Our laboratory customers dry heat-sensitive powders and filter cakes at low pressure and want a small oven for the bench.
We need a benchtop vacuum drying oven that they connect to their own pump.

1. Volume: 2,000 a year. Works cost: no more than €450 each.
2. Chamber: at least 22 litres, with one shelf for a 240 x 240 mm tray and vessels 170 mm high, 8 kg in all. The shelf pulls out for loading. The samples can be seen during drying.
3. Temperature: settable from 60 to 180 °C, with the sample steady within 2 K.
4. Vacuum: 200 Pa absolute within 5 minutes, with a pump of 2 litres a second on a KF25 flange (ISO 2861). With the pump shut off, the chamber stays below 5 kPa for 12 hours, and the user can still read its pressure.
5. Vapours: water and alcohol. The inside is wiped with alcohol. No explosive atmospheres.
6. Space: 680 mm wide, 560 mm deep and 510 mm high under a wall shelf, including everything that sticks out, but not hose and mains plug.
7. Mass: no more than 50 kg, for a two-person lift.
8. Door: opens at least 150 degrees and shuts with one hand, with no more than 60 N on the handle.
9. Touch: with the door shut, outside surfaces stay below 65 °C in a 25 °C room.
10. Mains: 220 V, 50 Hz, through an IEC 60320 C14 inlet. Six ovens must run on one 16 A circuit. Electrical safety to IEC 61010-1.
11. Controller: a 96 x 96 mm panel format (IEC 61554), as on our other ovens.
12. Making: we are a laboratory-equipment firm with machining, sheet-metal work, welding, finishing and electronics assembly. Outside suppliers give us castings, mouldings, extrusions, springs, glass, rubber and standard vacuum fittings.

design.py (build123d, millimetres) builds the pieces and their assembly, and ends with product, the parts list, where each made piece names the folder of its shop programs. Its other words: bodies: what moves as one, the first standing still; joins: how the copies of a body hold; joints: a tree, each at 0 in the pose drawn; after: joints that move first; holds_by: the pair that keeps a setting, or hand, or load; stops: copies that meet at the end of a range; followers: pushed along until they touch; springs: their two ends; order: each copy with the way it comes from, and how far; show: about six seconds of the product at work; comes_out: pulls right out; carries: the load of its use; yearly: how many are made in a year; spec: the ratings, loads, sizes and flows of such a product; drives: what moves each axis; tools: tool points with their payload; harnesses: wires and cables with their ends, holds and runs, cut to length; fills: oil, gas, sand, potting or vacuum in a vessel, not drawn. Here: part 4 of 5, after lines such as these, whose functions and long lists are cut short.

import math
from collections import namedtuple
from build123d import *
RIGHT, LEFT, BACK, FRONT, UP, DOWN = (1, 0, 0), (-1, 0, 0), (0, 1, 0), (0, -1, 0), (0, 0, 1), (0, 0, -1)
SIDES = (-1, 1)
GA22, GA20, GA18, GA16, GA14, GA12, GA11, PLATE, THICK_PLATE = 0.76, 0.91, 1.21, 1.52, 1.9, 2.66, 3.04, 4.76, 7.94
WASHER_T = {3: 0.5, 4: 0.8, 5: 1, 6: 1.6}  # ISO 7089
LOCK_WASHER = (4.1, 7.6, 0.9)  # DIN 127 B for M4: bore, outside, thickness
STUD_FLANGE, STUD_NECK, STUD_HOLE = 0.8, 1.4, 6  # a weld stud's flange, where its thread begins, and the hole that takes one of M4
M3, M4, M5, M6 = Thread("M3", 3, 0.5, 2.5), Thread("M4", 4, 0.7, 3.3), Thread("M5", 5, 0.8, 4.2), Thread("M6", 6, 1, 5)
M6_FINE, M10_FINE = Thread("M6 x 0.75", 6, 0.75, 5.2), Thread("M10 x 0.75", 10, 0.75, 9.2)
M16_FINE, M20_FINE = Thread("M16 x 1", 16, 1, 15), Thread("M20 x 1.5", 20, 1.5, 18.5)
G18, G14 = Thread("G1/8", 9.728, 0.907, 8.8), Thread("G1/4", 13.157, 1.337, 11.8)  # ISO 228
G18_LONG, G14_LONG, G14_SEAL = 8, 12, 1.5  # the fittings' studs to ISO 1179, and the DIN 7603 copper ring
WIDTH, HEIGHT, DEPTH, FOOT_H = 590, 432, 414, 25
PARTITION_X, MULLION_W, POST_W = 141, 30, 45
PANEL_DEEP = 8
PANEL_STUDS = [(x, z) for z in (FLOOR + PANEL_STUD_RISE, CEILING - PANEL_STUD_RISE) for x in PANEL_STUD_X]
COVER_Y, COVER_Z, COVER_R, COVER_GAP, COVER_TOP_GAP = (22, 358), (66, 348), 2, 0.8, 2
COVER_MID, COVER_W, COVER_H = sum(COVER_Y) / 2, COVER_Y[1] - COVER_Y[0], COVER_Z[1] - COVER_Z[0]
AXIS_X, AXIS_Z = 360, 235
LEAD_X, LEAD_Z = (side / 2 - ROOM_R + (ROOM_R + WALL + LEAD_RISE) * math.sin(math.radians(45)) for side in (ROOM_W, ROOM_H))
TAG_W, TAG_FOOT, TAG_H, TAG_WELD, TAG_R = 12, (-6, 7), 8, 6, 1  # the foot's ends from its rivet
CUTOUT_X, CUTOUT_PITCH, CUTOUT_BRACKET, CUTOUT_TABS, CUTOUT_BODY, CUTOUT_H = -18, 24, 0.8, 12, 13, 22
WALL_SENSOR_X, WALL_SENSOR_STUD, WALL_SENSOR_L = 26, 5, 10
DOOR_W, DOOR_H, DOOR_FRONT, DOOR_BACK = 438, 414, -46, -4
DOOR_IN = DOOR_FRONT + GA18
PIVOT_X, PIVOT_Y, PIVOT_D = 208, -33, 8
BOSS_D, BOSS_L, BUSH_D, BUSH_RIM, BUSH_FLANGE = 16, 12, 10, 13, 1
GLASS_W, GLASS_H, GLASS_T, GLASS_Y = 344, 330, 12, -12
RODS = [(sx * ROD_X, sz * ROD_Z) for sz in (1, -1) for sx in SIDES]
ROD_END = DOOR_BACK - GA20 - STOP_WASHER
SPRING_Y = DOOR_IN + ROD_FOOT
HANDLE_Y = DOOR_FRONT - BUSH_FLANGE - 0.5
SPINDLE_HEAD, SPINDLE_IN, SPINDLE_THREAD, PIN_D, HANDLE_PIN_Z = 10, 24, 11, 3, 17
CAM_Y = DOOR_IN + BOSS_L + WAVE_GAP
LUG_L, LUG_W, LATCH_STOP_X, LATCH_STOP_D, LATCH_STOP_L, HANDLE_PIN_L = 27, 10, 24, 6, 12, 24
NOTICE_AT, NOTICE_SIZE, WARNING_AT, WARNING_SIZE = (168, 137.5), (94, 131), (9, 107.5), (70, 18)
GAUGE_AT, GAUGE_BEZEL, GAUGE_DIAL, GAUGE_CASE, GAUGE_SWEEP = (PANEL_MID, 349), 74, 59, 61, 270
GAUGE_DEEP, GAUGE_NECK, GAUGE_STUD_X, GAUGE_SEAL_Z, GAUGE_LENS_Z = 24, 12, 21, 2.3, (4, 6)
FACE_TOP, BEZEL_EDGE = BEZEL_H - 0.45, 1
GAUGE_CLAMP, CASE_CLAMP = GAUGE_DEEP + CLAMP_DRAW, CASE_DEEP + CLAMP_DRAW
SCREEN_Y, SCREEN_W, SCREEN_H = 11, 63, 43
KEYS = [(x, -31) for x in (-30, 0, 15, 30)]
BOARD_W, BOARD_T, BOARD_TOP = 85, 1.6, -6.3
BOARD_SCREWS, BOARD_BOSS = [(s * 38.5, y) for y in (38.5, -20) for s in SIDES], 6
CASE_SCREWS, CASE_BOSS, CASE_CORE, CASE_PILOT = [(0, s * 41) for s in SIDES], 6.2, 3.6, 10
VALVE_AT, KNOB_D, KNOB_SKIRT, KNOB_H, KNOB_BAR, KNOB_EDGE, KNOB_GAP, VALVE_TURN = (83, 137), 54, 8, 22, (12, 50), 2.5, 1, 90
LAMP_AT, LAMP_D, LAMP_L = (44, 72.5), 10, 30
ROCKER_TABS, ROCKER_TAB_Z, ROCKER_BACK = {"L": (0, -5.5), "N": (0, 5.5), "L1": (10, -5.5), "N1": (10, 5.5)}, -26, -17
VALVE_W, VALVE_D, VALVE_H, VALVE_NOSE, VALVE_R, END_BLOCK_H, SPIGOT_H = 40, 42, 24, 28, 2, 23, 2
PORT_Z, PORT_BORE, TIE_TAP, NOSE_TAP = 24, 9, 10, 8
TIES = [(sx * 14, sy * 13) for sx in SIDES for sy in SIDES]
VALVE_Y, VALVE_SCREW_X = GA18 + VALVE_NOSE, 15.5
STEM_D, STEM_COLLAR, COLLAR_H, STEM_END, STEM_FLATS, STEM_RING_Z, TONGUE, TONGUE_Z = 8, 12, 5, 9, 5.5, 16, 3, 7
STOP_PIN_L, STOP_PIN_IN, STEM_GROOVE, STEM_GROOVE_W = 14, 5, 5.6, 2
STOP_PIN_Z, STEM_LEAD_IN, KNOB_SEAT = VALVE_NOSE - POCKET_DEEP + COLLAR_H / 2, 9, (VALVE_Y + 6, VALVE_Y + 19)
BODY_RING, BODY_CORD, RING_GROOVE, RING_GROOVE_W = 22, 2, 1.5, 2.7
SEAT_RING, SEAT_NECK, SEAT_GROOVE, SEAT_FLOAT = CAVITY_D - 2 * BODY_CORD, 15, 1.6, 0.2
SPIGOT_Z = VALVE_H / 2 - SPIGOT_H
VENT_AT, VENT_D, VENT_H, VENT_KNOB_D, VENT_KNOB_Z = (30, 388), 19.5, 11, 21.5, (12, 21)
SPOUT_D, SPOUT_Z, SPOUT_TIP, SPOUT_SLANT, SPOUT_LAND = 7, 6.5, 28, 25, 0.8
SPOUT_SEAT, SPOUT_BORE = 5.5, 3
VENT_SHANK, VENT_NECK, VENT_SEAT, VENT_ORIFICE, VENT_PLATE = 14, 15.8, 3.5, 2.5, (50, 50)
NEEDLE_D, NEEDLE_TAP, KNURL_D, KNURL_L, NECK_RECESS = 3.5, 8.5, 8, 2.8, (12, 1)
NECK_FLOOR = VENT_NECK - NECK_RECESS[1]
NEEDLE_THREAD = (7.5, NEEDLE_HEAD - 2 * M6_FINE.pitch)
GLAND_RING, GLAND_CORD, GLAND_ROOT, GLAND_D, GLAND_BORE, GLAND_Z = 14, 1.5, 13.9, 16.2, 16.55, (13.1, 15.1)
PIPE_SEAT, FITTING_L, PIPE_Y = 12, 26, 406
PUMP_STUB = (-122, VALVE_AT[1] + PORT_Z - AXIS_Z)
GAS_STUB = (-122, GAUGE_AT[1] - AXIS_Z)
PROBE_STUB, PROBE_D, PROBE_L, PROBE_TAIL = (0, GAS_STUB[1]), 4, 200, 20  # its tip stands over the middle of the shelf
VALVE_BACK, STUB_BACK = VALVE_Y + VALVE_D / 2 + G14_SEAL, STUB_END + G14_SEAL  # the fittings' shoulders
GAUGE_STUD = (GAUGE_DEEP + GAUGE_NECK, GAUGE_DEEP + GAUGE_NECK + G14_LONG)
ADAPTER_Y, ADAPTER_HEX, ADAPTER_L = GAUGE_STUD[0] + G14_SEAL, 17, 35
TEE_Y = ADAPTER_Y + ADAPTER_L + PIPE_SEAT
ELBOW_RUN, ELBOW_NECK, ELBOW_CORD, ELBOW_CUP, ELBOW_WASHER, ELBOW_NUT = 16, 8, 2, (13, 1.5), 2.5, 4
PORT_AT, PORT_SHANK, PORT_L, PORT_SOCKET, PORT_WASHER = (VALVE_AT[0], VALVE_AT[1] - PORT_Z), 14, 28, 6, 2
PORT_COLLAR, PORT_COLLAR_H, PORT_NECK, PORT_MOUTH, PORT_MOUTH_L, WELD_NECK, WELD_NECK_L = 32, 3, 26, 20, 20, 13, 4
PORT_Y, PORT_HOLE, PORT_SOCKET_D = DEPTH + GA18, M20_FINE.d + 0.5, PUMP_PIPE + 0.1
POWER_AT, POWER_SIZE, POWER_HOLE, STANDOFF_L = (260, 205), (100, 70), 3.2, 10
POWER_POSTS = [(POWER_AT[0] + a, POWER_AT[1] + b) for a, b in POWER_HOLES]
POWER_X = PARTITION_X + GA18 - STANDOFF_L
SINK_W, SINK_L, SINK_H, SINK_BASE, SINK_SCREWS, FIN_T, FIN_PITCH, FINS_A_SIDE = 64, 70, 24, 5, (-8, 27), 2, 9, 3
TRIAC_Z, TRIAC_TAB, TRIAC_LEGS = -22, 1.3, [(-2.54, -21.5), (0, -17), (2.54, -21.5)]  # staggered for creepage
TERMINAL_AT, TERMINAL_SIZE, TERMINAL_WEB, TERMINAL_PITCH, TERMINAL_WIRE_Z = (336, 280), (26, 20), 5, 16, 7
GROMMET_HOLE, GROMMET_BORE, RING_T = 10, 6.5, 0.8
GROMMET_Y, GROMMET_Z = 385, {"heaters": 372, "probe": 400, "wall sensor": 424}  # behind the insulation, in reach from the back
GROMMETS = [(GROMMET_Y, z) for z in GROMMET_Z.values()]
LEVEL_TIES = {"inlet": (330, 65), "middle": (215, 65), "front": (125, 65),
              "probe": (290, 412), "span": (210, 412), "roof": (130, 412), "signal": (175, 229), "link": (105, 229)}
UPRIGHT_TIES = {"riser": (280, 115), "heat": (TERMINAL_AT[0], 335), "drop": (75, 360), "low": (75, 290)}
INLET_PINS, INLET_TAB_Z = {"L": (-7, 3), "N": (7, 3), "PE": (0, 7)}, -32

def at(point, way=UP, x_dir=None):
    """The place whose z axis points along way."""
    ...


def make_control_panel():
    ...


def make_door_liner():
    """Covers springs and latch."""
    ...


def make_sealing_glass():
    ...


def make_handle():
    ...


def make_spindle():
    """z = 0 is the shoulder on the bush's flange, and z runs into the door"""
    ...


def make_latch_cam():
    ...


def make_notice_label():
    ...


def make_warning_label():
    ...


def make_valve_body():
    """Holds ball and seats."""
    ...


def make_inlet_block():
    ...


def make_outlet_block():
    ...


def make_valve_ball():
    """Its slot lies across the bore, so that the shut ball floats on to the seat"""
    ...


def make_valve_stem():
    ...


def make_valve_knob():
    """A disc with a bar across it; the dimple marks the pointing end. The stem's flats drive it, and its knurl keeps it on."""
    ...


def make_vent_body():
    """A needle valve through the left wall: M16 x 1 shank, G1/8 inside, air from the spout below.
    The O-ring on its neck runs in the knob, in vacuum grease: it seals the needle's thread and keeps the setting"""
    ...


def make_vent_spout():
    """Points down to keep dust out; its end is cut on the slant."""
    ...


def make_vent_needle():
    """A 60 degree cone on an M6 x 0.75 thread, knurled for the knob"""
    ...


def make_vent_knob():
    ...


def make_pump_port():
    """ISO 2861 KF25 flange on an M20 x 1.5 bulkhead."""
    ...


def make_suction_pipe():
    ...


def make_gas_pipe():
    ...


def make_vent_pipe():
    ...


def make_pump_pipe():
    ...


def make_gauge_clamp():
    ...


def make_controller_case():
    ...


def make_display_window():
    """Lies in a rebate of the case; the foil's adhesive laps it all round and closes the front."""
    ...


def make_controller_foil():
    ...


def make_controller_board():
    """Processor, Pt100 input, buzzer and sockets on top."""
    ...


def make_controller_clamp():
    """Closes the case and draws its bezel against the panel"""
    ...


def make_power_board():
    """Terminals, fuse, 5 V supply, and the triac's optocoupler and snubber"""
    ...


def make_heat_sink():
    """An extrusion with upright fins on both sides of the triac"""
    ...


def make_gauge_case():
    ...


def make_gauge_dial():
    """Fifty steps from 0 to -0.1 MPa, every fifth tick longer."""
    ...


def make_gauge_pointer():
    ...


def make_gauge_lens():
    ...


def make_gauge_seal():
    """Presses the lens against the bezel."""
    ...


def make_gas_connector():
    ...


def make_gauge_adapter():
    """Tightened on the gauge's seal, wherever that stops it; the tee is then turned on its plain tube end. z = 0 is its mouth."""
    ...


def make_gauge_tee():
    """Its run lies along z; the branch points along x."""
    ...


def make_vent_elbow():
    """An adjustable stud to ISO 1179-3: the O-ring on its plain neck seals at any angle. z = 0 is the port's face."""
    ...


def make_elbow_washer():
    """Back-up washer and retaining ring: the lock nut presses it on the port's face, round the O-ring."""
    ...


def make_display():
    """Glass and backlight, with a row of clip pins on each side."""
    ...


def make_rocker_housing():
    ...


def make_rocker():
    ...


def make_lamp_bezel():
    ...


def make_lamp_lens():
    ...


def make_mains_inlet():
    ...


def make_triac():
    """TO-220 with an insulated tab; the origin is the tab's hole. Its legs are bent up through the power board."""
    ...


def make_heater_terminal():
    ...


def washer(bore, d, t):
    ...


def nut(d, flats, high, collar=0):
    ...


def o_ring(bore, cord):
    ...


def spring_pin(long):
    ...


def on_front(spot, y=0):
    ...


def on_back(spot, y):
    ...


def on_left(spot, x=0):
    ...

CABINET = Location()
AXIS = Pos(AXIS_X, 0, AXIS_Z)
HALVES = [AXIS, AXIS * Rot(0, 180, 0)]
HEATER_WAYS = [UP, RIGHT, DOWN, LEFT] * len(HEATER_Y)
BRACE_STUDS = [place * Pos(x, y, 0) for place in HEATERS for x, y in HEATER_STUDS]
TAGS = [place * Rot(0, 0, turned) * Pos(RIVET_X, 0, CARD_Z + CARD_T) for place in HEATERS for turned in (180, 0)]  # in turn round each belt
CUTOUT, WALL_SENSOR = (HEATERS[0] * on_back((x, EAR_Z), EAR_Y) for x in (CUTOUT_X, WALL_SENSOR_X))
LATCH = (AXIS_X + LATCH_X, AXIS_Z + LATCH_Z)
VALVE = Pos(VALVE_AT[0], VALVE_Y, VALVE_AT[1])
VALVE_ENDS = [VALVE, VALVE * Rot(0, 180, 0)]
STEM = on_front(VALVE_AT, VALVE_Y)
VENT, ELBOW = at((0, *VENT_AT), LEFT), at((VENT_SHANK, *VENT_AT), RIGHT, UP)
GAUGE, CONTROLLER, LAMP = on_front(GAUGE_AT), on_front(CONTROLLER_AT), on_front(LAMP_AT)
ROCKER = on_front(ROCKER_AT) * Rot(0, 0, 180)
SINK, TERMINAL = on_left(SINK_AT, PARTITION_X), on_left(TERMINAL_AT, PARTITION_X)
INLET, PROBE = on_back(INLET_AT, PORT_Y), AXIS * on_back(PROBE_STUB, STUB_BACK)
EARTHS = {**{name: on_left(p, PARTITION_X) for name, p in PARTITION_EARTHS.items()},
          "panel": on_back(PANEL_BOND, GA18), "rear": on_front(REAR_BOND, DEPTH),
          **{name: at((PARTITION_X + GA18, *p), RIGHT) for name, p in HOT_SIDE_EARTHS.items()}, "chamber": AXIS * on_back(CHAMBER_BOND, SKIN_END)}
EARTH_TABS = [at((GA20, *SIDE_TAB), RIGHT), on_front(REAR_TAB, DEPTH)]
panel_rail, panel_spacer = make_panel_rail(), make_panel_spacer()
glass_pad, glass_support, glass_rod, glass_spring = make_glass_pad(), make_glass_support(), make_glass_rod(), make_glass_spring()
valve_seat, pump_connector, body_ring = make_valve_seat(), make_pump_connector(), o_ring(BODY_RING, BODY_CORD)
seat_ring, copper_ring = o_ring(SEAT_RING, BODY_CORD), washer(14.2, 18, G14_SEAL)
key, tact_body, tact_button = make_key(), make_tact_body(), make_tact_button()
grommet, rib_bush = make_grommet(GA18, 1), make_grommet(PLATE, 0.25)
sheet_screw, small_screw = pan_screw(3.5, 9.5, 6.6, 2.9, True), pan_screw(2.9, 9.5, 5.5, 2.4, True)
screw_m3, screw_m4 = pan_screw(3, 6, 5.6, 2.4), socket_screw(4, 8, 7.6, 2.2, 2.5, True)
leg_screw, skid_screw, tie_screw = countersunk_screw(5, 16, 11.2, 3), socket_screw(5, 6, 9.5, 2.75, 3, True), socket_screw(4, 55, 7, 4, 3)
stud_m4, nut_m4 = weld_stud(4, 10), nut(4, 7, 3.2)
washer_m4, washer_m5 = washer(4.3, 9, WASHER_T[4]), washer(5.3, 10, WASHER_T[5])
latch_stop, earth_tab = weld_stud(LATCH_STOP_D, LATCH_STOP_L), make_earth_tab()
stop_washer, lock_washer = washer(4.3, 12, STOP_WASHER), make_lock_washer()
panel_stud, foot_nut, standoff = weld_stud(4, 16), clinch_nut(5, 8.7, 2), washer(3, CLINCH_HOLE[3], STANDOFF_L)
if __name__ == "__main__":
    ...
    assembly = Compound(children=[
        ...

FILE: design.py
        *[AXIS * on_back(p, DOOR_IN) * glass_rod for p in RODS],  # Glass rod
        *[AXIS * on_back(p, SPRING_Y) * glass_spring for p in RODS],  # Glass spring
        AXIS * Pos(0, GLASS_Y, 0) * make_sealing_glass(),  # Sealing glass-1
        *[place * glass_pad for place in HALVES],  # Glass pad
        *[place * glass_support for place in HALVES],  # Glass support
        *[AXIS * on_back(p, ROD_END) * stop_washer for p in RODS],  # Stop washer
        AXIS * make_door_liner(),  # Door liner-1
        *[AXIS * on_back(p, DOOR_BACK) * screw_m4 for p in RODS],  # Liner screw
        on_front(LATCH, HANDLE_Y) * make_handle(),  # Handle-1
        on_back(LATCH, DOOR_FRONT - BUSH_FLANGE) * make_spindle(),  # Spindle-1
        at((LATCH[0] - HANDLE_PIN_L / 2, HANDLE_Y - HANDLE_PIN_Z, LATCH[1]), RIGHT) * spring_pin(HANDLE_PIN_L),  # Handle pin-1
        on_back(LATCH, DOOR_IN + BOSS_L) * washer(8.4, 16, 0.5),  # Wave washer-1
        on_front(LATCH, CAM_Y) * make_latch_cam(),  # Latch cam-1
        on_back(LATCH, CAM_Y + PLATE) * washer(6.4, 12, WASHER_T[6]),  # Cam washer-1
        on_back(LATCH, CAM_Y + PLATE + WASHER_T[6]) * nut(6, 10, 5.2, 1.8),  # Cam nut-1
        AXIS * on_front(NOTICE_AT, DOOR_FRONT) * make_notice_label(),  # Notice label-1
        AXIS * on_front(WARNING_AT, DOOR_FRONT) * make_warning_label(),  # Warning label-1

        CABINET * make_control_panel(),  # Control panel-1
        *[on_back(p, GA18) * panel_stud for p in PANEL_STUDS],  # Panel stud
        *[on_back(p, GA18) * panel_spacer for p in PANEL_STUDS],  # Panel spacer
        *[on_back(p, PANEL_DEEP + GA18) * washer_m4 for p in PANEL_STUDS],  # Panel washer
        *[on_back(p, PANEL_DEEP + GA18 + WASHER_T[4]) * nut_m4 for p in PANEL_STUDS],  # Panel nut
        VALVE * make_valve_body(),  # Valve body-1
        VALVE_ENDS[0] * Pos(0, 0, VALVE_H / 2) * make_inlet_block(),  # Inlet block-1
        VALVE_ENDS[1] * Pos(0, 0, VALVE_H / 2) * make_outlet_block(),  # Outlet block-1
        *[place * valve_seat for place in VALVE_ENDS],  # Valve seat
        *[place * Pos(0, 0, SPIGOT_Z - SEAT_GROOVE / 2) * seat_ring for place in VALVE_ENDS],  # Seat O-ring
        *[place * Pos(0, 0, (VALVE_H + RING_GROOVE) / 2) * body_ring for place in VALVE_ENDS],  # Body O-ring
        *[VALVE * Pos(x, y, VALVE_H / 2 + END_BLOCK_H) * tie_screw for x, y in TIES],  # Tie screw
        VALVE * make_valve_ball(),  # Valve ball-1
        STEM * make_valve_stem(),  # Valve stem-1
        STEM * Pos(0, 0, STEM_RING_Z) * o_ring(5.5, 1.5),  # Stem O-ring-1
        STEM * Rot(0, 0, -VALVE_TURN / 2) * at((-STOP_PIN_IN, 0, STOP_PIN_Z), RIGHT) * spring_pin(STOP_PIN_L),  # Stop pin-1
        *[on_front((VALVE_AT[0] + s * VALVE_SCREW_X, VALVE_AT[1])) * screw_m4 for s in SIDES],  # Valve screw
        on_front(VALVE_AT, -KNOB_GAP) * make_valve_knob(),  # Valve knob-1
        *[place * at((0, VALVE_D / 2, PORT_Z), BACK) * copper_ring for place in VALVE_ENDS],  # Port seal
        *[place * at((0, VALVE_D / 2 + G14_SEAL, PORT_Z), BACK) * pump_connector for place in VALVE_ENDS],  # Pipe connector
        AXIS * on_back(PUMP_STUB, STUB_BACK) * pump_connector,  # Pipe connector-3
        AXIS * on_back(GAS_STUB, STUB_BACK) * make_gas_connector(),  # Gas connector-1
        Pos(0, 0, AXIS_Z + PUMP_STUB[1]) * make_suction_pipe(),  # Suction pipe-1
        Pos(0, 0, AXIS_Z + GAS_STUB[1]) * make_gas_pipe(),  # Gas pipe-1
        CABINET * make_vent_pipe(),  # Vent pipe-1
        on_back(PORT_AT, VALVE_BACK + PIPE_SEAT) * make_pump_pipe(),  # Pump pipe-1
        on_back(PORT_AT, PORT_Y) * make_pump_port(),  # Pump port-1
        on_front(PORT_AT, DEPTH) * washer(20.1, 28, PORT_WASHER),  # Port washer-1
        on_front(PORT_AT, DEPTH - PORT_WASHER) * nut(M20_FINE.d, 24, 4),  # Port nut-1
        VENT * make_vent_body(),  # Vent body-1
        VENT * Pos(0, 0, sum(GLAND_Z) / 2) * o_ring(GLAND_RING, GLAND_CORD),  # Vent O-ring-1
        at((-SPOUT_Z, VENT_AT[0], VENT_AT[1] - SPOUT_SEAT), DOWN) * make_vent_spout(),  # Vent spout-1
        VENT * make_vent_needle(),  # Vent needle-1
        VENT * make_vent_knob(),  # Vent knob-1
        at((GA20 + GA14, *VENT_AT), RIGHT) * nut(M16_FINE.d, 19, 3),  # Vent nut-1
        ELBOW * Pos(0, 0, ELBOW_CUP[1] / 2) * o_ring(ELBOW_NECK, ELBOW_CORD),  # Elbow seal-1
        ELBOW * make_elbow_washer(),  # Elbow washer-1
        ELBOW * Pos(0, 0, ELBOW_WASHER) * nut(G18.d, 14, ELBOW_NUT),  # Elbow locknut-1
        ELBOW * make_vent_elbow(),  # Vent elbow-1
        GAUGE * make_gauge_case(),  # Gauge case-1
        GAUGE * make_gauge_dial(),  # Gauge dial-1
        GAUGE * make_gauge_pointer(),  # Gauge pointer-1
        GAUGE * make_gauge_seal(),  # Gauge seal-1
        GAUGE * make_gauge_lens(),  # Gauge lens-1
        GAUGE * make_gauge_clamp(),  # Gauge clamp-1
        *[GAUGE * at((s * GAUGE_STUD_X, 0, -GAUGE_CLAMP - GA18), DOWN) * nut_m4 for s in SIDES],  # Gauge nut
        on_back(GAUGE_AT, GAUGE_STUD[1]) * washer(5.2, 11, G14_SEAL),  # Tee seal-1
        on_back(GAUGE_AT, ADAPTER_Y) * make_gauge_adapter(),  # Gauge adapter-1

        at((GAUGE_AT[0], TEE_Y, GAUGE_AT[1]), BACK, UP) * make_gauge_tee(),  # Gauge tee-1

        CONTROLLER * make_controller_case(),  # Controller case-1
        CONTROLLER * Pos(0, SCREEN_Y, FACE_TOP) * make_display_window(),  # Display window-1
        CONTROLLER * Pos(0, 0, FACE_TOP) * make_controller_foil(),  # Controller foil-1
        CONTROLLER * Pos(*KEYS[0]) * key,  # Set key-1
        *[CONTROLLER * Pos(x, y) * key for x, y in KEYS[1:]],  # Arrow key
        CONTROLLER * at((0, 0, BOARD_TOP), DOWN, LEFT) * make_controller_board(),  # Controller board-1
        CONTROLLER * Pos(0, SCREEN_Y, BOARD_TOP) * make_display(),  # Display-1
        *[CONTROLLER * Pos(x, y, BOARD_TOP) * tact_body for x, y in KEYS],  # Tact switch
        *[CONTROLLER * Pos(x, y, BOARD_TOP) * tact_button for x, y in KEYS],  # Tact button
        *[CONTROLLER * at((x, y, BOARD_TOP - BOARD_T), DOWN) * small_screw for x, y in BOARD_SCREWS],  # Board screw
        CONTROLLER * make_controller_clamp(),  # Controller clamp-1
        *[CONTROLLER * at((x, y, -CASE_CLAMP - GA20), DOWN) * small_screw for x, y in CASE_SCREWS],  # Clamp screw
        ROCKER * make_rocker_housing(),  # Mains switch-1
        ROCKER * make_rocker(),  # Rocker-1
        LAMP * make_lamp_bezel(),  # Lamp bezel-1
        LAMP * make_lamp_lens(),  # Lamp lens-1
        on_back(LAMP_AT, GA18) * nut(LAMP_D, 12, 2),  # Lamp nut-1
        INLET * make_mains_inlet(),  # Mains inlet-1
        *[on_left(p, PARTITION_X + GA18) * standoff for p in POWER_POSTS],  # Standoff
        on_left(POWER_AT, POWER_X) * make_power_board(),  # Power board-1
        *[on_left(p, POWER_X - BOARD_T) * screw_m3 for p in POWER_POSTS],  # Standoff screw
        SINK * make_heat_sink(),  # Heat sink-1
        *[SINK * Pos(0, y, SINK_BASE) * small_screw for y in SINK_SCREWS],  # Sink screw
        SINK * Pos(0, TRIAC_Z, SINK_BASE) * make_triac(),  # Triac-1
        SINK * Pos(0, TRIAC_Z, SINK_BASE + TRIAC_TAB) * screw_m3,  # Triac screw-1
        TERMINAL * make_heater_terminal(),  # Terminal block-1
        on_left(TERMINAL_AT, PARTITION_X - TERMINAL_WEB) * small_screw,  # Terminal screw-1
        *[on_left(p, PARTITION_X) * grommet for p in GROMMETS],  # Grommet
        *[place * stud_m4 for name, place in EARTHS.items() if name != "chamber"],  # Earth stud
        EARTHS["chamber"] * stud_m4,  # Chamber earth stud-1
        *[place * earth_tab for place in EARTH_TABS],  # Earth tab
        *[place * Pos(0, 0, STUD_FLANGE + RING_T) * lock_washer for place in EARTHS.values()],  # Earth washer
        *[place * Pos(0, 0, STUD_FLANGE + RING_T + LOCK_WASHER[2]) * nut_m4 for place in EARTHS.values()],  # Earth nut
    ])


# The product

WHITE, BLUE = "#dcdcda paint", "#37699b paint"
STEEL, GALVANISED, STAINLESS, FREE_STAINLESS = "steel DC01", "galvanised steel DX51D", "stainless steel 304", "stainless steel 303"
ALUMINIUM = "aluminium 6061-T6"


def made(material, finish, *names, **more):
    return {name: {"folder": name.lower().replace(" ", "_"), "material": material, "finish": finish, **more} for name in names}


def standard(size, *names, **more):
    return {name: {"bought": size, **more} for name in names}


def unit(name, sold_as, material, finish, grams, *threads, **more):
    return {name: {"bought": sold_as, "material": material, "finish": finish, "grams": grams, **({"threads": threads} if threads else {}), **more}}


def thread(male, size, z0, z1, x=0):
    return {"male": male, "d": size.d, "pitch": size.pitch, "from": [x, 0, z0], "to": [x, 0, z1]}


def copies(name, last, first=1):
    return [f"{name}-{n}" for n in range(first, last + 1)]


def joined(how, host, *others):
    return [[other, host, how] for other in others]


def put(names, way=None, travel=30, **more):
    return {"put": [names] if isinstance(names, str) else names, **({"from": way, "travel": travel} if way else {}), **more}


def group(name, *steps):
    return {"group": name, "steps": steps}


def point_of(place, *point):
    """A point of a placed piece, in the cabinet's frame."""
    return tuple((place * Pos(*point)).position)


def wire_end(copy, by, place, point, out=UP, **more):
    """point and out are in the frame of the piece that the wire ends on."""
    return {"on": copy, "by": by, "at": point_of(place, *point), "out": point_of(Rot(*place.orientation), *out), **more}


def spades(copy, place, tabs, z, out, by="spade 6.3"):
    middle = [sum(along) / len(tabs) for along in zip(*tabs.values())]
    return wire_end(copy, by, place, (*middle, z), out, pins={pin: point_of(place, *tab, z) for pin, tab in tabs.items()})


def earth_ring(stud, out, **more):
    return {"on": EARTH_STUDS[stud], "by": "ring M4", "at": point_of(EARTHS[stud], 0, 0, STUD_FLANGE), "out": out, **more}


def tag_end(n):
    return wire_end(f"Heater tag-{n}", "weld", TAGS[n - 1], (TAG_FOOT[1], 0, TAG_WELD), RIGHT)


def cutout_end(side):
    return wire_end("Thermal cut-out-1", "flag 6.3 bare", CUTOUT, (0, side * CUTOUT_TABS / 2, CUTOUT_H), RIGHT)


def poles(side, **more):
    return wire_end("Terminal block-1", "ferrule", TERMINAL, (0, side * TERMINAL_SIZE[1] / 2, TERMINAL_WIRE_Z), (0, side, 0),
                    row=FRONT, pitch=TERMINAL_PITCH, **more)


def ties(bundle, *names):
    return {name: {"tie": "Partition-1", "at": (PARTITION_X - bundle / 2, *(LEVEL_TIES | UPRIGHT_TIES)[name]),
                   "along": BACK if name in LEVEL_TIES else UP} for name in names}


def through_grommet(name):
    """From the hot side into the control bay."""
    return [(PARTITION_X + x, GROMMET_Y, GROMMET_Z[name]) for x in (10, -8)]


def lead_way(y):
    """On the line of the ribs' holes, at the chamber's upper left corner."""
    return AXIS_X - LEAD_X, y, AXIS_Z + LEAD_Z


def brace_studs(side):
    return [f"Brace stud-{n}" for n, place in enumerate(BRACE_STUDS, 1) if side * (place.position.X - AXIS_X) > 0]


def heater_steps(n, way):
    return [group(f"element {n}", put(f"Mica card-{n}"), put(copies("Heater tag", 2 * n, 2 * n - 1), way),
                  put(copies("Tag rivet", 2 * n, 2 * n - 1), [-along for along in way]), put(f"Heater ribbon-{n}", in_place="wound")),
            put(f"Heat spreader-{n - 1}" if n > 1 else "@sensing spreader", way),
            put(f"Inner mica-{n}", way), put(f"Mica spacer-{n}", way), put(f"@element {n}", way), put(f"Outer mica-{n}", way),
            put(f"Brace-{n}", way), put(copies("Brace nut", 4 * n, 4 * n - 3), way)]


ELBOW_UNIT = "compression fitting, positionable elbow with lock nut and FKM O-ring, G1/8 ISO 1179-3 to 6 mm tube"
GAUGE_UNIT = "panel vacuum gauge 60, Bourdon, -0.1 to 0 MPa, back entry G1/4"
ROCKER_UNIT = "rectangular rocker switch 31 x 25, cut-out 28.5 x 22, 2-pole, 16 A"
LAMP_UNIT = "panel indicator lamp 10 mm, neon, 230 V AC, green"
TACT_UNIT = "tactile switch 6 x 6 x 5, surface mount, 1.6 N"
KEY_NAMES = ["set key", "shift key", "down key", "up key"]
EARTH_STUDS = dict(zip(EARTHS, [*copies("Earth stud", 8), "Chamber earth stud-1"]))
EARTH_STACK = ["Earth washer", "Earth nut"]
KEY_CAPS = ["Set key-1", *copies("Arrow key", 3)]

PIECES = {
    **made(STEEL, WHITE, "Base", "Hood", "Partition", "Lower rail", "Upper rail", "Panel rail", "Corner post", "Bearer", "Cover ledge",
           "Rear panel", "Rear cover", "Side cover", "Cover tongue", "Control panel", "Vent plate"),
    **made("mild steel S235", WHITE, "Hinge block", "Keeper block"),
    **made("rubber EPDM", "#9a9288 rubber", "Foot"),
    **made("ABS", "black plastic", "Finger pull", "Vent knob"),
    **made(STAINLESS, "stainless steel", "Lower hinge", "Upper hinge", "Chamber half", "Chamber back", "Mouth flange", "Chamber rib", "Back rib",
           "Stub", "Chamber leg", "Shelf runner", "Glass support", "Glass spring", "Valve ball", "Valve stem", "Suction pipe", "Gas pipe",
           "Vent pipe", "Pump pipe", "Front plate"),
    **made("nickel alloy 200", "nickel", "Heater tag"),
    **made(STAINLESS, "stainless steel", "Pump port", threads=[thread(True, M20_FINE, 0, WELD_NECK_L - PORT_SHANK)]),
    **made(FREE_STAINLESS, "stainless steel", "Lower pivot", "Upper pivot", "Glass rod"),
    **made("alloy steel 42CrMo4", "zinc steel", "Keeper", "Spindle"),  # from quenched and tempered bar
    **made("mica sheet", "#c9b98f", "Leg washer", "Inner mica", "Mica spacer", "Mica card", "Outer mica"),
    **made("aluminium 5052-H32", "aluminium", "Shelf"),
    **made("silicone", "#d9cdb4 rubber", "Gasket", "Glass pad"),
    **made("silicone", "black rubber", "Pane seal", "Pane spacer"),
    **made("stainless steel 430", "stainless steel", "Brace"),  # zinc would peel so near the ribbon
    **made(GALVANISED, "zinc steel", "Gauge clamp", "Controller clamp"),
    **made("felt", "#ece8dc", "Mouth packing", "Blanket", "Back mat"),  # needled glass fibre without binder, for 550 C
    **made("aluminium 3003-H14", "aluminium", "Heat spreader", "Sensing spreader"),
    **made("mild steel S235", "zinc steel", "Skid"),
    **made(STAINLESS, "stainless steel", "Shelf stop"),
    **made(STEEL, BLUE, "Door pan", "Door liner"),
    **made("mild steel S235", BLUE, "Door boss", "Latch plate"),
    **made("brass C360", "brass", "Door bush"),
    **made("PA6-GF30", "black plastic", "Handle"),
    **made("mild steel S235", "zinc steel", "Latch cam"),
    **made("PET", "white plastic", "Notice label", "Warning label"),
    **made(ALUMINIUM, "aluminium", "Panel spacer", "Valve body", "Inlet block", "Outlet block"),
    **made("PTFE", "white plastic", "Valve seat"),
    **made("ABS", "#1f66a3 plastic", "Valve knob"),
    **made(ALUMINIUM, "black anodised", "Vent body",
           threads=[thread(False, M6_FINE, NECK_FLOOR, NECK_FLOOR - NEEDLE_TAP), thread(True, M16_FINE, 0, -VENT_SHANK)]),
    **made(ALUMINIUM, "black anodised", "Vent spout"),
    **made(FREE_STAINLESS, "stainless steel", "Vent needle", threads=[thread(True, M6_FINE, *NEEDLE_THREAD)]),
    **made("PC-ABS V0", "#858787 plastic", "Controller case"),
    **made("PET", "#b0b6b6 plastic", "Controller foil"),
    **made("ABS", "#2aa598 plastic", "Set key", folder="key"),
    **made("ABS", "#26282b plastic", "Arrow key", folder="key"),
    **made("FR4", "green", "Controller board", "Power board"),
    **made("aluminium 6063-T6", "aluminium", "Heat sink"),
    **made("PC", "clear", "Display window"),

    **standard("TAPPING 3.5x9.5", "Front screw", "Rear screw", "Cover screw"),
    **standard("TAPPING 2.9x9.5", "Clamp screw", "Sink screw", "Terminal screw", "Board screw"),
    **standard("ISO7045 M3x6", "Standoff screw", "Triac screw"),
    **standard("ISO7045 M3x6", "Cut-out screw", finish="stainless steel"),
    **standard("ISO7380 M4x8", "Liner screw", "Valve screw", finish="stainless steel"),
    **standard("ISO7380 M5x10", "Upper hinge screw", "Pivot screw", finish="stainless steel"),
    **standard("ISO7380 M5x12", "Foot screw", "Lower hinge screw", finish="stainless steel"),
    **standard("ISO4762 M4x55", "Tie screw"),
    **standard("ISO10642 M5x16", "Leg screw", finish="stainless steel"),
    **standard("ISO7380 M5x6", "Skid screw", finish="stainless steel"),
    **standard("ISO4032 M4", "Panel nut", "Gauge nut"),
    **standard("ISO4032 M4", "Brace nut", "Earth nut", finish="stainless steel"),
    **standard("ISO4035 M6", "Keeper locknut"),
    **standard("ISO7040 M6", "Cam nut"),
    **standard("ISO7089 M4", "Panel washer"),
    **standard("ISO7089 M5", "Foot washer"),
    **standard("ISO7089 M6", "Cam washer"),
    **standard("DIN137 M8", "Wave washer"),
    **standard("DIN6799 6", "Pivot clip"),
    **standard("CLINCH M5", "Foot nut"),
    **standard("CLINCH M3", "Ear nut", finish="stainless steel"),
    **standard("STANDOFF M3x10", "Standoff"),
    **standard("ORING 22x2", "Body O-ring", material="rubber FKM"),
    **standard("ORING 16x2", "Seat O-ring", material="rubber FKM"),
    **standard("ORING 14x1.5", "Vent O-ring", material="rubber FKM"),
    **standard("ORING 5.5x1.5", "Stem O-ring", material="rubber FKM"),
    **standard("flat sealing ring DIN 7603 14 x 18 x 1.5, copper", "Stub seal", "Port seal", material="copper", finish="copper", grams=1.3),
    **unit("Tee seal", "flat sealing ring for gauges EN 837-1, 5.2 x 11 x 1.5, copper", "copper", "copper", 1),
    **unit("Port washer", "shim ring 20 x 28 x 2, steel, DIN 988", "steel", "zinc steel", 4.7),
    **unit("Earth washer", "spring lock washer M4, DIN 127 B, 4.1 x 7.6 x 0.9, A2", STAINLESS, "stainless steel", 0.19),
    **unit("Stop washer", "large washer ISO 7093 M4 x 12", STAINLESS, "stainless steel", 0.8),
    **unit("Tag rivet", "semi-tubular rivet 3 x 4, oval head, stainless steel A2", STAINLESS, "stainless steel", 0.26, set=True),
    **unit("Stop pin", "spring pin ISO 8752 3 x 14", "spring steel", "blackened steel", 0.5),
    **unit("Handle pin", "spring pin ISO 8752 3 x 24", "spring steel", "blackened steel", 0.8),
    **unit("Brace stud", "weld stud M4 x 12, ISO 13918 PT, A2", STAINLESS, "stainless steel", 1.1, thread(True, M4, STUD_NECK, 12)),
    **unit("Chamber earth stud", "weld stud M4 x 10, ISO 13918 PT, A2", STAINLESS, "stainless steel", 0.9, thread(True, M4, STUD_NECK, 10)),
    **unit("Guide pin", "self-clinching pilot pin 4 x 8, flush head, stainless steel", STAINLESS, "stainless steel", 0.8),
    **unit("Band", "insulation banding 12 x 0.5, stainless steel, 1.5 m, with wing seal", STAINLESS, "stainless steel", 71, flexible=True),
    **standard("weld stud M4 x 10, ISO 13918 PT, steel 4.8", "Rod stud", "Earth stud", material="mild steel S235",
               finish="copper plated steel", grams=0.9, threads=[thread(True, M4, STUD_NECK, 10)]),
    **unit("Panel stud", "weld stud M4 x 16, ISO 13918 PT, steel 4.8", "mild steel S235", "copper plated steel", 1.4, thread(True, M4, STUD_NECK, 16)),
    **unit("Latch stop", "weld pin 6 x 12, ISO 13918 UT, steel 4.8", "mild steel S235", "copper plated steel", 2.8),
    **unit("Earth tab", "weld tab 6.3 x 0.8, angled, steel", "mild steel S235", "copper plated steel", 0.7),
    **unit("Lamp nut", "panel nut M10 x 0.75, 12 across flats", "brass", "nickel", 0.9, thread(False, M10_FINE, 0, 2)),
    **unit("Vent nut", "panel nut M16 x 1, 19 across flats", "brass", "nickel", 3, thread(False, M16_FINE, 0, 3)),
    **unit("Port nut", "panel nut M20 x 1.5, 24 across flats", "brass", "nickel", 6, thread(False, M20_FINE, 0, 4)),
    **unit("Pipe connector", "compression fitting, straight, G1/4 to 10 mm tube", "stainless steel 316", "stainless steel", 50,
           thread(True, G14, 0, -G14_LONG)),
    **unit("Gas connector", "compression fitting, straight, G1/4 to 6 mm tube", "stainless steel 316", "stainless steel", 40,
           thread(True, G14, 0, -G14_LONG)),
    **unit("Gauge adapter", "tube adapter, female G1/4 for gauges to 6 mm tube end", "stainless steel 316", "stainless steel", 31,
           thread(False, G14, 0, G14_LONG)),
    **unit("Gauge tee", "compression fitting, union tee, 6 mm tube", "stainless steel 316", "stainless steel", 70),
    **unit("Vent elbow", ELBOW_UNIT, "stainless steel 316", "stainless steel", 38,
           thread(True, G18, -0.5, -G18_LONG), thread(True, G18, ELBOW_WASHER, ELBOW_RUN - 6)),
    **unit("Elbow locknut", ELBOW_UNIT, "stainless steel 316", "stainless steel", 3, thread(False, G18, 0, ELBOW_NUT)),
    **unit("Elbow washer", ELBOW_UNIT, "stainless steel 316", "stainless steel", 1.5),
    **unit("Elbow seal", ELBOW_UNIT, "rubber FKM", "black rubber", 0.2),
    **unit("Sealing glass", "toughened glass 344 x 330 x 12, edges ground", "glass", "clear", 3400),
    **unit("Outer pane", "toughened glass 246 x 220 x 4, edges ground", "glass", "clear", 540),
    **unit("Coated pane", "toughened glass 246 x 220 x 4, one face with hard low-emissivity coating, edges ground", "glass", "clear", 540),
    **unit("Heater ribbon", "heating ribbon NiCr 80/20, 2 x 0.15, 3.36 m, 12.2 ohm, 27.5 V 62 W", "nichrome", "steel", 8.4),
    **unit("Thermal cut-out", "ceramic bimetal disc thermal cut-out, manual reset, opens at 265 C, 250 V 10 A", "steatite ceramic", "white ceramic", 8),
    **unit("Wall sensor", "screw-in temperature sensor Pt1000, 2-wire, M3 stud, to 400 C", "stainless steel", "stainless steel", 2.5,
           thread(True, M3, 0, -WALL_SENSOR_STUD)),
    **unit("Probe", "screw-in temperature sensor Pt100, 3-wire, sheath 4 x 200, G1/4, short tail", "stainless steel", "stainless steel", 51,
           thread(True, G14, 0, -G14_LONG)),
    **unit("Gauge case", GAUGE_UNIT, "stainless steel", "chrome", 130, thread(True, G14, -GAUGE_STUD[0], -GAUGE_STUD[1]),
           *[thread(True, M4, -GAUGE_DEEP, -GAUGE_DEEP - 8, s * GAUGE_STUD_X) for s in SIDES]),
    **unit("Gauge dial", GAUGE_UNIT, "aluminium", "#e4eeec paint", 4),
    **unit("Gauge pointer", GAUGE_UNIT, "aluminium", "black paint", 0.2),
    **unit("Gauge seal", GAUGE_UNIT, "rubber NBR", "black rubber", 0.5),
    **unit("Gauge lens", GAUGE_UNIT, "glass", "clear", 14),
    **unit("Display", "segment LCD 68 x 48, 12 digits, 30 pins, negative blue, with LED backlight, 3 V 0.1 W", "glass", "#060c3c plastic", 32),
    **unit("Tact switch", TACT_UNIT, "pa6", "black plastic", 0.25),
    **unit("Tact button", TACT_UNIT, "pom", "grey plastic", 0.03),
    **unit("Mains switch", ROCKER_UNIT, "pa66", "black plastic", 10.9),
    **unit("Rocker", ROCKER_UNIT, "pa66", "black plastic", 3.6),
    **unit("Lamp bezel", LAMP_UNIT, "brass, nickel-plated", "nickel", 9.7, thread(True, M10_FINE, 0, -28)),
    **unit("Lamp lens", LAMP_UNIT, "pc", "#0c8a5c plastic", 0.2),
    **unit("Mains inlet", "IEC appliance inlet C14, 10 A, with fuse T4A, snap-in, 1.2 mm panel", "pa6", "black plastic", 17),
    **unit("Triac", "triac BTA16-600B, TO-220 insulated, 600 V 16 A", "epoxy", "black plastic", 2),
    **unit("Terminal block", "porcelain terminal block, 2 poles, 2.5 mm2, 250 V", "porcelain", "white ceramic", 18),
    **unit("Grommet", "push-in silicone grommet for a 10 mm hole, 10 x 6.5, 1.2 mm panel", "silicone", "black rubber", 0.6),
    **unit("Rib bush", "PTFE snap bush for a 10 mm hole, 10 x 6.5, 4.8 mm panel, 260 C", "PTFE", "#f4f4f0", 1.3),
}

JOINS = [
    # Cabinet: spot welds on the laps, stitch welds on bearers and blocks, discharge-welded studs
    *joined("weld", "Base-1", "Hood-1", "Partition-1", "Lower rail-1", "Panel rail-1", *copies("Bearer", 3)),
    *joined("weld", "Hood-1", "Partition-1", "Upper rail-1", "Panel rail-2", "Corner post-1", "Cover ledge-1", "Vent plate-1"),
    ["Hinge block-1", "Lower rail-1", "weld"], ["Hinge block-2", "Upper rail-1", "weld"],
    ["Cover tongue-1", "Side cover-1", "weld"],
    *joined("weld", "Partition-1", *copies("Bearer", 3), *copies("Earth stud", 4), *copies("Earth stud", 8, 7)),
    *joined("weld", "Control panel-1", *copies("Panel stud", 4), "Earth stud-5"), ["Earth stud-6", "Rear panel-1", "weld"],
    ["Earth tab-1", "Side cover-1", "weld"], ["Earth tab-2", "Rear cover-1", "weld"],
    *joined("press", "Base-1", *copies("Foot nut", 4)), *joined("press", "Bearer-1", *copies("Guide pin", 2)),
    ["Keeper block-1", "Partition-1", "weld"], *joined("press", "Partition-1", *copies("Standoff", 4)),
    *joined("snap", "Partition-1", *copies("Grommet", 3)), ["Rib bush-1", "Chamber rib-1", "snap"], ["Rib bush-2", "Chamber rib-3", "snap"],
    ["Mains switch-1", "Control panel-1", "snap"], ["Mains inlet-1", "Rear panel-1", "snap"],
    # Chamber: TIG, tight seams inside, ribs stitched outside
    ["Chamber half-1", "Chamber half-2", "weld"], ["Chamber rib-1", "Chamber rib-2", "weld"], ["Chamber rib-3", "Chamber rib-4", "weld"],
    *joined("weld", "Chamber half-1", "Chamber back-1", "Mouth flange-1", *copies("Chamber rib", 4), "Shelf runner-1",
            *copies("Chamber leg", 4, 3), *brace_studs(1)),
    *joined("weld", "Chamber half-2", "Chamber back-1", "Mouth flange-1", *copies("Chamber rib", 4), "Shelf runner-2",
            *copies("Chamber leg", 2), *brace_studs(-1)),
    *[[f"Shelf stop-{n}", f"Shelf runner-{n}", "weld"] for n in (1, 2)],
    *joined("weld", "Chamber back-1", *copies("Back rib", 2), *copies("Stub", 3), "Chamber earth stud-1"),
    ["Gasket-1", "Mouth flange-1", "snap"],  # it has no barb: its rear lip is worked over the flange by hand
    *[[f"Heater ribbon-{n}", f"Mica card-{n}", "linked"] for n in range(1, 9)],  # wound on
    *[[f"Tag rivet-{n}", f"Heater tag-{n}", "stake"] for n in range(1, 17)],
    *[[f"Heater tag-{n}", f"Heater ribbon-{(n + 1) // 2}", "weld"] for n in range(1, 17)],
    *joined("press", "Sensing spreader-1", *copies("Ear nut", 3)),
    *joined("tie", "Blanket-1", *copies("Band", 3)),
    *joined("press", "Blanket-1", "Back mat-1", "Mouth packing-1"),  # both are cut oversize, and the banded blanket grips them
    # Door: bosses and latch plate arc-welded from inside, discharge-welded studs
    *joined("weld", "Door pan-1", *copies("Door boss", 3), *copies("Rod stud", 4), "Latch plate-1"),
    *joined("weld", "Latch plate-1", "Door boss-3", *copies("Latch stop", 2)),
    ["Pivot screw-1", "Lower pivot-1", "glue"],  # thread locker that a key can undo, as the door turns on this pivot
    *[[f"Door bush-{n}", f"Door boss-{n}", "press"] for n in (1, 2, 3)],
    *joined("glue", "Sealing glass-1", *copies("Glass pad", 2)),  # silicone adhesive, as on the two panes
    *joined("glue", "Outer pane-1", "Pane seal-1", *copies("Pane spacer", 2)), ["Pane seal-1", "Door pan-1", "glue"],
    *joined("glue", "Coated pane-1", *copies("Pane spacer", 2)),
    *[[f"Glass pad-{n}", f"Glass support-{n}", "glue"] for n in (1, 2)],
    *joined("press", "Handle pin-1", "Handle-1", "Spindle-1"),
    *joined("glue", "Door pan-1", "Notice label-1", "Warning label-1"),
    # Lines: each fitting's nut swages a ferrule on the pipe, and can be undone; body, nut and ferrule are one piece here
    ["Suction pipe-1", "Pipe connector-1", "crimp"], ["Suction pipe-1", "Pipe connector-3", "crimp"],
    ["Gauge adapter-1", "Gauge tee-1", "crimp"], ["Gas pipe-1", "Gauge tee-1", "crimp"], ["Gas pipe-1", "Gas connector-1", "crimp"],
    ["Vent pipe-1", "Gauge tee-1", "crimp"], ["Vent pipe-1", "Vent elbow-1", "crimp"],
    ["Pump pipe-1", "Pipe connector-2", "crimp"], ["Pump pipe-1", "Pump port-1", "weld"],
    ["Stop pin-1", "Valve stem-1", "press"], ["Vent spout-1", "Vent body-1", "press"],
    ["Valve knob-1", "Valve stem-1", "press"], ["Vent needle-1", "Vent knob-1", "press"],  # on knurls, which are drawn smooth
    # Lamp, controller and power stage
    ["Lamp lens-1", "Lamp bezel-1", "glue"],
    ["Controller foil-1", "Controller case-1", "glue"], ["Display window-1", "Controller foil-1", "glue"],
    *joined("solder", "Controller board-1", "Display-1", *copies("Tact switch", 4)),
    ["Triac-1", "Power board-1", "solder"],
]

ORDER = [
    put("Base-1"), put(copies("Foot nut", 4), UP), put(["Lower rail-1", "Panel rail-1"], UP), put("Hinge block-1", UP),
    group("partition", put("Partition-1"), put(copies("Earth stud", 4), LEFT), put(copies("Earth stud", 8, 7), RIGHT),
          put("Keeper block-1", BACK), put(copies("Standoff", 4), RIGHT)),
    group("front bearer", put("Bearer-1"), put(copies("Guide pin", 2), DOWN)),
    put("@partition", UP), put("@front bearer", UP), put(copies("Bearer", 3, 2), UP),
    group("hood", put("Hood-1"), put(["Cover ledge-1", "Vent plate-1"], RIGHT), put("Panel rail-2", DOWN),
          group("upper rail", put("Upper rail-1"), put("Hinge block-2", DOWN)), put("@upper rail", DOWN, 440), put("Corner post-1", LEFT)),
    put("@hood", UP, 440),
    put(copies("Foot", 4), DOWN), put(copies("Foot washer", 4), DOWN), put(copies("Foot screw", 4), DOWN),
    group("lower hinge", put("Lower hinge-1"), put("Lower pivot-1", UP), put("Pivot screw-1", DOWN)),
    put("Upper hinge-1", FRONT), put(copies("Upper hinge screw", 2), DOWN),
    *[put(copy, LEFT) for copy in copies("Grommet", 3)],
    put("Heat sink-1", LEFT, 150), put(copies("Sink screw", 2), LEFT),
    group("power stage", put("Power board-1"), put("Triac-1", RIGHT)),
    put("@power stage", LEFT, 150), put(copies("Standoff screw", 4), LEFT), put("Triac screw-1", LEFT),
    put("Terminal block-1", LEFT), put("Terminal screw-1", LEFT),

    group("chamber",
          *[group(f"runner {n}", put(f"Shelf runner-{n}"), put(f"Shelf stop-{n}", way)) for n, way in ((1, LEFT), (2, RIGHT))],
          group("right half", put("Chamber half-1"), put("@runner 1", LEFT)), put("@right half"),
          group("left half", put("Chamber half-2"), put("@runner 2", RIGHT)), put("@left half", LEFT),
          group("back", put("Chamber back-1"), put(copies("Stub", 3), BACK), put(copies("Back rib", 2), BACK)),
          put("@back", BACK), put("Mouth flange-1", FRONT),
          put(["Chamber rib-1", "Chamber rib-3"], UP, 170), put(["Chamber rib-2", "Chamber rib-4"], DOWN, 170),
          put(copies("Chamber leg", 4), DOWN), put("Chamber earth stud-1", BACK), put(copies("Rib bush", 2), BACK),
          *[put(copies("Brace stud", 4 * n, 4 * n - 3), way) for n, way in enumerate(HEATER_WAYS, 1)],
          group("sensing spreader", put("Sensing spreader-1"), put(copies("Ear nut", 3), FRONT)),
          *[step for n, way in enumerate(HEATER_WAYS, 1) for step in heater_steps(n, way)],
          put(["Thermal cut-out-1", "Wall sensor-1"], BACK), put(copies("Cut-out screw", 2), BACK), *[put(f"{name}-9", BACK) for name in EARTH_STACK],
          put("Mouth packing-1", in_place="wound"), put("Back mat-1", BACK, 40),
          put("Blanket-1", in_place="wound"), put(copies("Band", 3), in_place="tied"),
          put(copies("Stub seal", 3), BACK), put(["Pipe connector-3", "Gas connector-1"], BACK), put("Probe-1", BACK, PROBE_L + 10),
          put(copies("Leg washer", 4), DOWN), put(copies("Skid", 2), DOWN), put(copies("Leg screw", 4), DOWN)),  # with the chamber on its roof
    put("@chamber", BACK, 430), put(copies("Skid screw", 4), DOWN, 40),
    put("Front plate-1", FRONT, 40), put(copies("Front screw", 6), FRONT),
    group("keeper", put("Keeper-1"), put("Keeper locknut-1", BACK)), put("@keeper", FRONT),
    put("Gasket-1", FRONT), put("Shelf-1", FRONT, 320),

    group("vent", put("Vent body-1"), put("Vent spout-1", DOWN), put("Vent O-ring-1", LEFT),
          group("needle", put("Vent needle-1"), put("Vent knob-1", LEFT)), put("@needle", LEFT)),
    put("@vent", LEFT), put("Vent nut-1", RIGHT), put(["Vent elbow-1", "Elbow locknut-1", "Elbow washer-1", "Elbow seal-1"], RIGHT),
    group("panel",
          put("Control panel-1"), put([*copies("Panel stud", 4), "Earth stud-5"], BACK), put(copies("Panel spacer", 4), BACK),
          put(["Gauge case-1", "Gauge dial-1", "Gauge pointer-1", "Gauge seal-1", "Gauge lens-1"], FRONT, 60),
          put("Gauge clamp-1", BACK, 50), put(copies("Gauge nut", 2), BACK),
          put("Tee seal-1", BACK), put("Gauge adapter-1", BACK), put("Gauge tee-1", BACK),
          put(["Lamp bezel-1", "Lamp lens-1"], FRONT, 40), put("Lamp nut-1", BACK, 40), put(["Mains switch-1", "Rocker-1"], FRONT),
          group("controller",
                put("Controller case-1"), put("Display window-1", FRONT), put("Controller foil-1", FRONT), put(KEY_CAPS, BACK),
                group("board", put("Controller board-1"), put("Display-1", FRONT),
                      *[put([f"Tact switch-{n}", f"Tact button-{n}"], FRONT) for n in range(1, 5)]),
                put("@board", BACK), put(copies("Board screw", 4), BACK)),
          put("@controller", FRONT), put("Controller clamp-1", BACK), put(copies("Clamp screw", 2), BACK),
          group("valve",
                put("Valve body-1"), put("Valve ball-1", UP),
                group("stem", put("Valve stem-1"), put("Stop pin-1", (1, 0, -1)), put("Stem O-ring-1", BACK)), put("@stem", FRONT),
                put("Valve seat-2", DOWN), put("Seat O-ring-2", DOWN), put("Body O-ring-2", DOWN), put("Outlet block-1", DOWN),
                put("Valve seat-1", UP), put("Seat O-ring-1", UP), put("Body O-ring-1", UP), put("Inlet block-1", UP),
                put(copies("Tie screw", 4), UP, 60), put(copies("Port seal", 2), BACK), put(copies("Pipe connector", 2), BACK)),
          put("@valve", BACK), put(copies("Valve screw", 2), FRONT), put("Valve knob-1", FRONT)),
    put("@panel", FRONT, 120), put(copies("Panel washer", 4), BACK, 12), put(copies("Panel nut", 4), BACK, 12),
    put("Vent pipe-1", path=[[0, 0, 15], [20, 0, 0], [0, 120, 0], [0, 0, -30], [0, 290, 0]]),
    put("Suction pipe-1", BACK, 370), put("Gas pipe-1", BACK, 370),
    group("rear panel",
          put("Rear panel-1"), put("Earth stud-6", FRONT), group("port", put("Pump port-1"), put("Pump pipe-1", FRONT)), put("@port", BACK, 370),
          put("Port washer-1", FRONT, 370), put("Port nut-1", FRONT, 370), put("Mains inlet-1", BACK, 40)),
    put("@rear panel", BACK, 370), put(copies("Rear screw", 6), BACK),
    *[put(copies(name, 4), LEFT, 150) for name in EARTH_STACK], *[put(copies(name, 8, 7), RIGHT) for name in EARTH_STACK],
    *[put(f"{name}-{n}", path=[[0, y, 0], [-150, 0, 0]]) for n, y in ((5, 35), (6, -75)) for name in EARTH_STACK],

    group("door",
          put("Door pan-1"), put("Door boss-1", UP), put("Door boss-2", DOWN), put("Door boss-3", BACK),
          put(copies("Rod stud", 4), BACK), put("Latch plate-1", BACK), put(copies("Latch stop", 2), BACK),
          put("Door bush-1", DOWN), put("Door bush-2", UP), put("Door bush-3", FRONT),
          put("Pane seal-1", BACK), put("Outer pane-1", BACK), put(copies("Pane spacer", 2), BACK), put("Coated pane-1", BACK),
          group("handle", put("Handle-1"), put("Spindle-1", BACK), put("Handle pin-1", RIGHT)), put("@handle", FRONT, 40),
          put("Wave washer-1", BACK), put("Latch cam-1", BACK), put("Cam washer-1", BACK), put("Cam nut-1", BACK),
          put(copies("Glass rod", 4), BACK), put(copies("Glass spring", 4), BACK),
          group("glass", put("Sealing glass-1"), put("Glass pad-1", UP), put("Glass pad-2", DOWN),
                put("Glass support-1", UP), put("Glass support-2", DOWN)),
          put("@glass", BACK), put(copies("Stop washer", 4), BACK), put("Door liner-1", BACK), put(copies("Liner screw", 4), BACK),
          put(["Notice label-1", "Warning label-1"], FRONT)),
    put("@door", turn={"at": [AXIS_X + PIVOT_X, PIVOT_Y, AXIS_Z - DOOR_H / 2], "axis": BACK, "angle": 0.6}, path=[[0, -60, 0]]),
    put("Upper pivot-1", UP), put("Pivot clip-1", FRONT),
    put("@lower hinge", DOWN, 20), put(copies("Lower hinge screw", 2), DOWN, 15),

    group("rear cover", put("Rear cover-1"), put("Earth tab-2", FRONT)), put("@rear cover", BACK), put(copies("Rear screw", 14, 7), BACK),
    group("side cover", put("Side cover-1"), put(["Cover tongue-1", "Earth tab-1"], RIGHT), put("Finger pull-1", RIGHT), put("Cover screw-3", LEFT)),
    put("@side cover", turn={"at": [GA20, COVER_MID, COVER_Z[0]], "axis": FRONT, "angle": 10}, path=[[-1.4, 0, 8], [-40, 0, 0]]),
    put(copies("Cover screw", 2), LEFT),
]

# Supplies and loads
#   220 V AC, 2.3 A: the inlet with its T4A fuse, both poles of the mains switch, the power board
#     heaters, 8 x 27.5 V in series, 500 W: from live through the triac and the cut-out, so that they are dead when off; back to neutral
#     lamp, 1 mA: straight from the switch; the 5 V module: behind the board's T500mA fuse
#   5 V DC, 0.1 A: from the power board to the controller board, for processor, display and buzzer
#     Pt100 probe and Pt1000 wall sensor: the controller's inputs; the controller's heat output: the triac's optocoupler
#     The probe is slow in a vacuum, so it only sets the wall's temperature, up to 1.25 times the set point and 245 C; the wall sensor holds that
#   Earth: from the inlet to its own stud on the partition; both panels, both covers and the chamber have bonding wires; the door holds nothing live

HEAT_AMPS, LAMP_AMPS, LOGIC_AMPS = 2.3, 0.001, 0.1
LIVE, NEUTRAL, EARTH = "0.75 mm2 brown", "0.75 mm2 blue", "1 mm2 green-yellow"
HOT_WIRE, CHAMBER_EARTH = "0.75 mm2 nickel mica glass braid white", "1 mm2 nickel mica glass braid green-yellow"  # for 450 C
HOT_EARTH, HOT_SLEEVE = "1 mm2 PTFE green-yellow", "white braid"  # for 250 C; of glass fibre

HARNESSES = [
    {"name": "Mains", "after": "@rear panel",
     "ends": {"supply": spades("Mains inlet-1", INLET, {pin: INLET_PINS[pin] for pin in "LN"}, INLET_TAB_Z, DOWN),
              "switch": spades("Mains switch-1", ROCKER, ROCKER_TABS, ROCKER_TAB_Z, DOWN),
              "lamp": wire_end("Lamp bezel-1", "lead", LAMP, (0, 0, -LAMP_L), DOWN, row=RIGHT, pitch=4),
              "power": {"board": "Power board-1", "ref": "J1", "out": DOWN}},
     "holds": {**ties(5, "inlet", "riser"), **ties(7, "middle", "front"),
               "fork": {"at": (PARTITION_X - 4, 240, LEVEL_TIES["middle"][1]), "along": BACK}},
     "runs": [{"via": ["supply", 125, "inlet", 92, "fork", 25, "middle", 91, "front", 110, "switch"], "cover": "grey sleeve"},
              {"via": ["fork", 72, "riser", 55, "power"], "cover": "grey sleeve"}, ["switch", 110, "lamp"]],
     "wires": [["L", "supply.L", "switch.L", LIVE, HEAT_AMPS], ["N", "supply.N", "switch.N", NEUTRAL, HEAT_AMPS],
               ["L1", "switch.L1", "power.2", LIVE, HEAT_AMPS], ["N1", "switch.N1", "power.1", NEUTRAL, HEAT_AMPS],
               ["L1", "switch.L1", "lamp.1", LIVE, LAMP_AMPS], ["N1", "switch.N1", "lamp.2", NEUTRAL, LAMP_AMPS]]},  # in twin crimps
    {"name": "Earth lead", "after": "@rear panel",
     "ends": {"supply": spades("Mains inlet-1", INLET, {"PE": INLET_PINS["PE"]}, INLET_TAB_Z, DOWN),
              "stud": earth_ring("inlet", BACK)},
     "runs": [["supply", 145, "stud"]], "wires": [["PE", "supply.PE", "stud.1", EARTH]]},  # the last of the three to pull taut
    {"name": "Panel bond", "after": "@rear panel", "ends": {"cabinet": earth_ring("to panel", DOWN), "panel": earth_ring("panel", DOWN)},
     "runs": [["cabinet", 110, "panel"]], "wires": [["PE", "cabinet.1", "panel.1", EARTH]]},
    {"name": "Rear bond", "after": "@rear panel", "ends": {"cabinet": earth_ring("to rear", BACK), "panel": earth_ring("rear", RIGHT)},
     "runs": [["cabinet", 125, "panel"]], "wires": [["PE", "cabinet.1", "panel.1", EARTH]]},
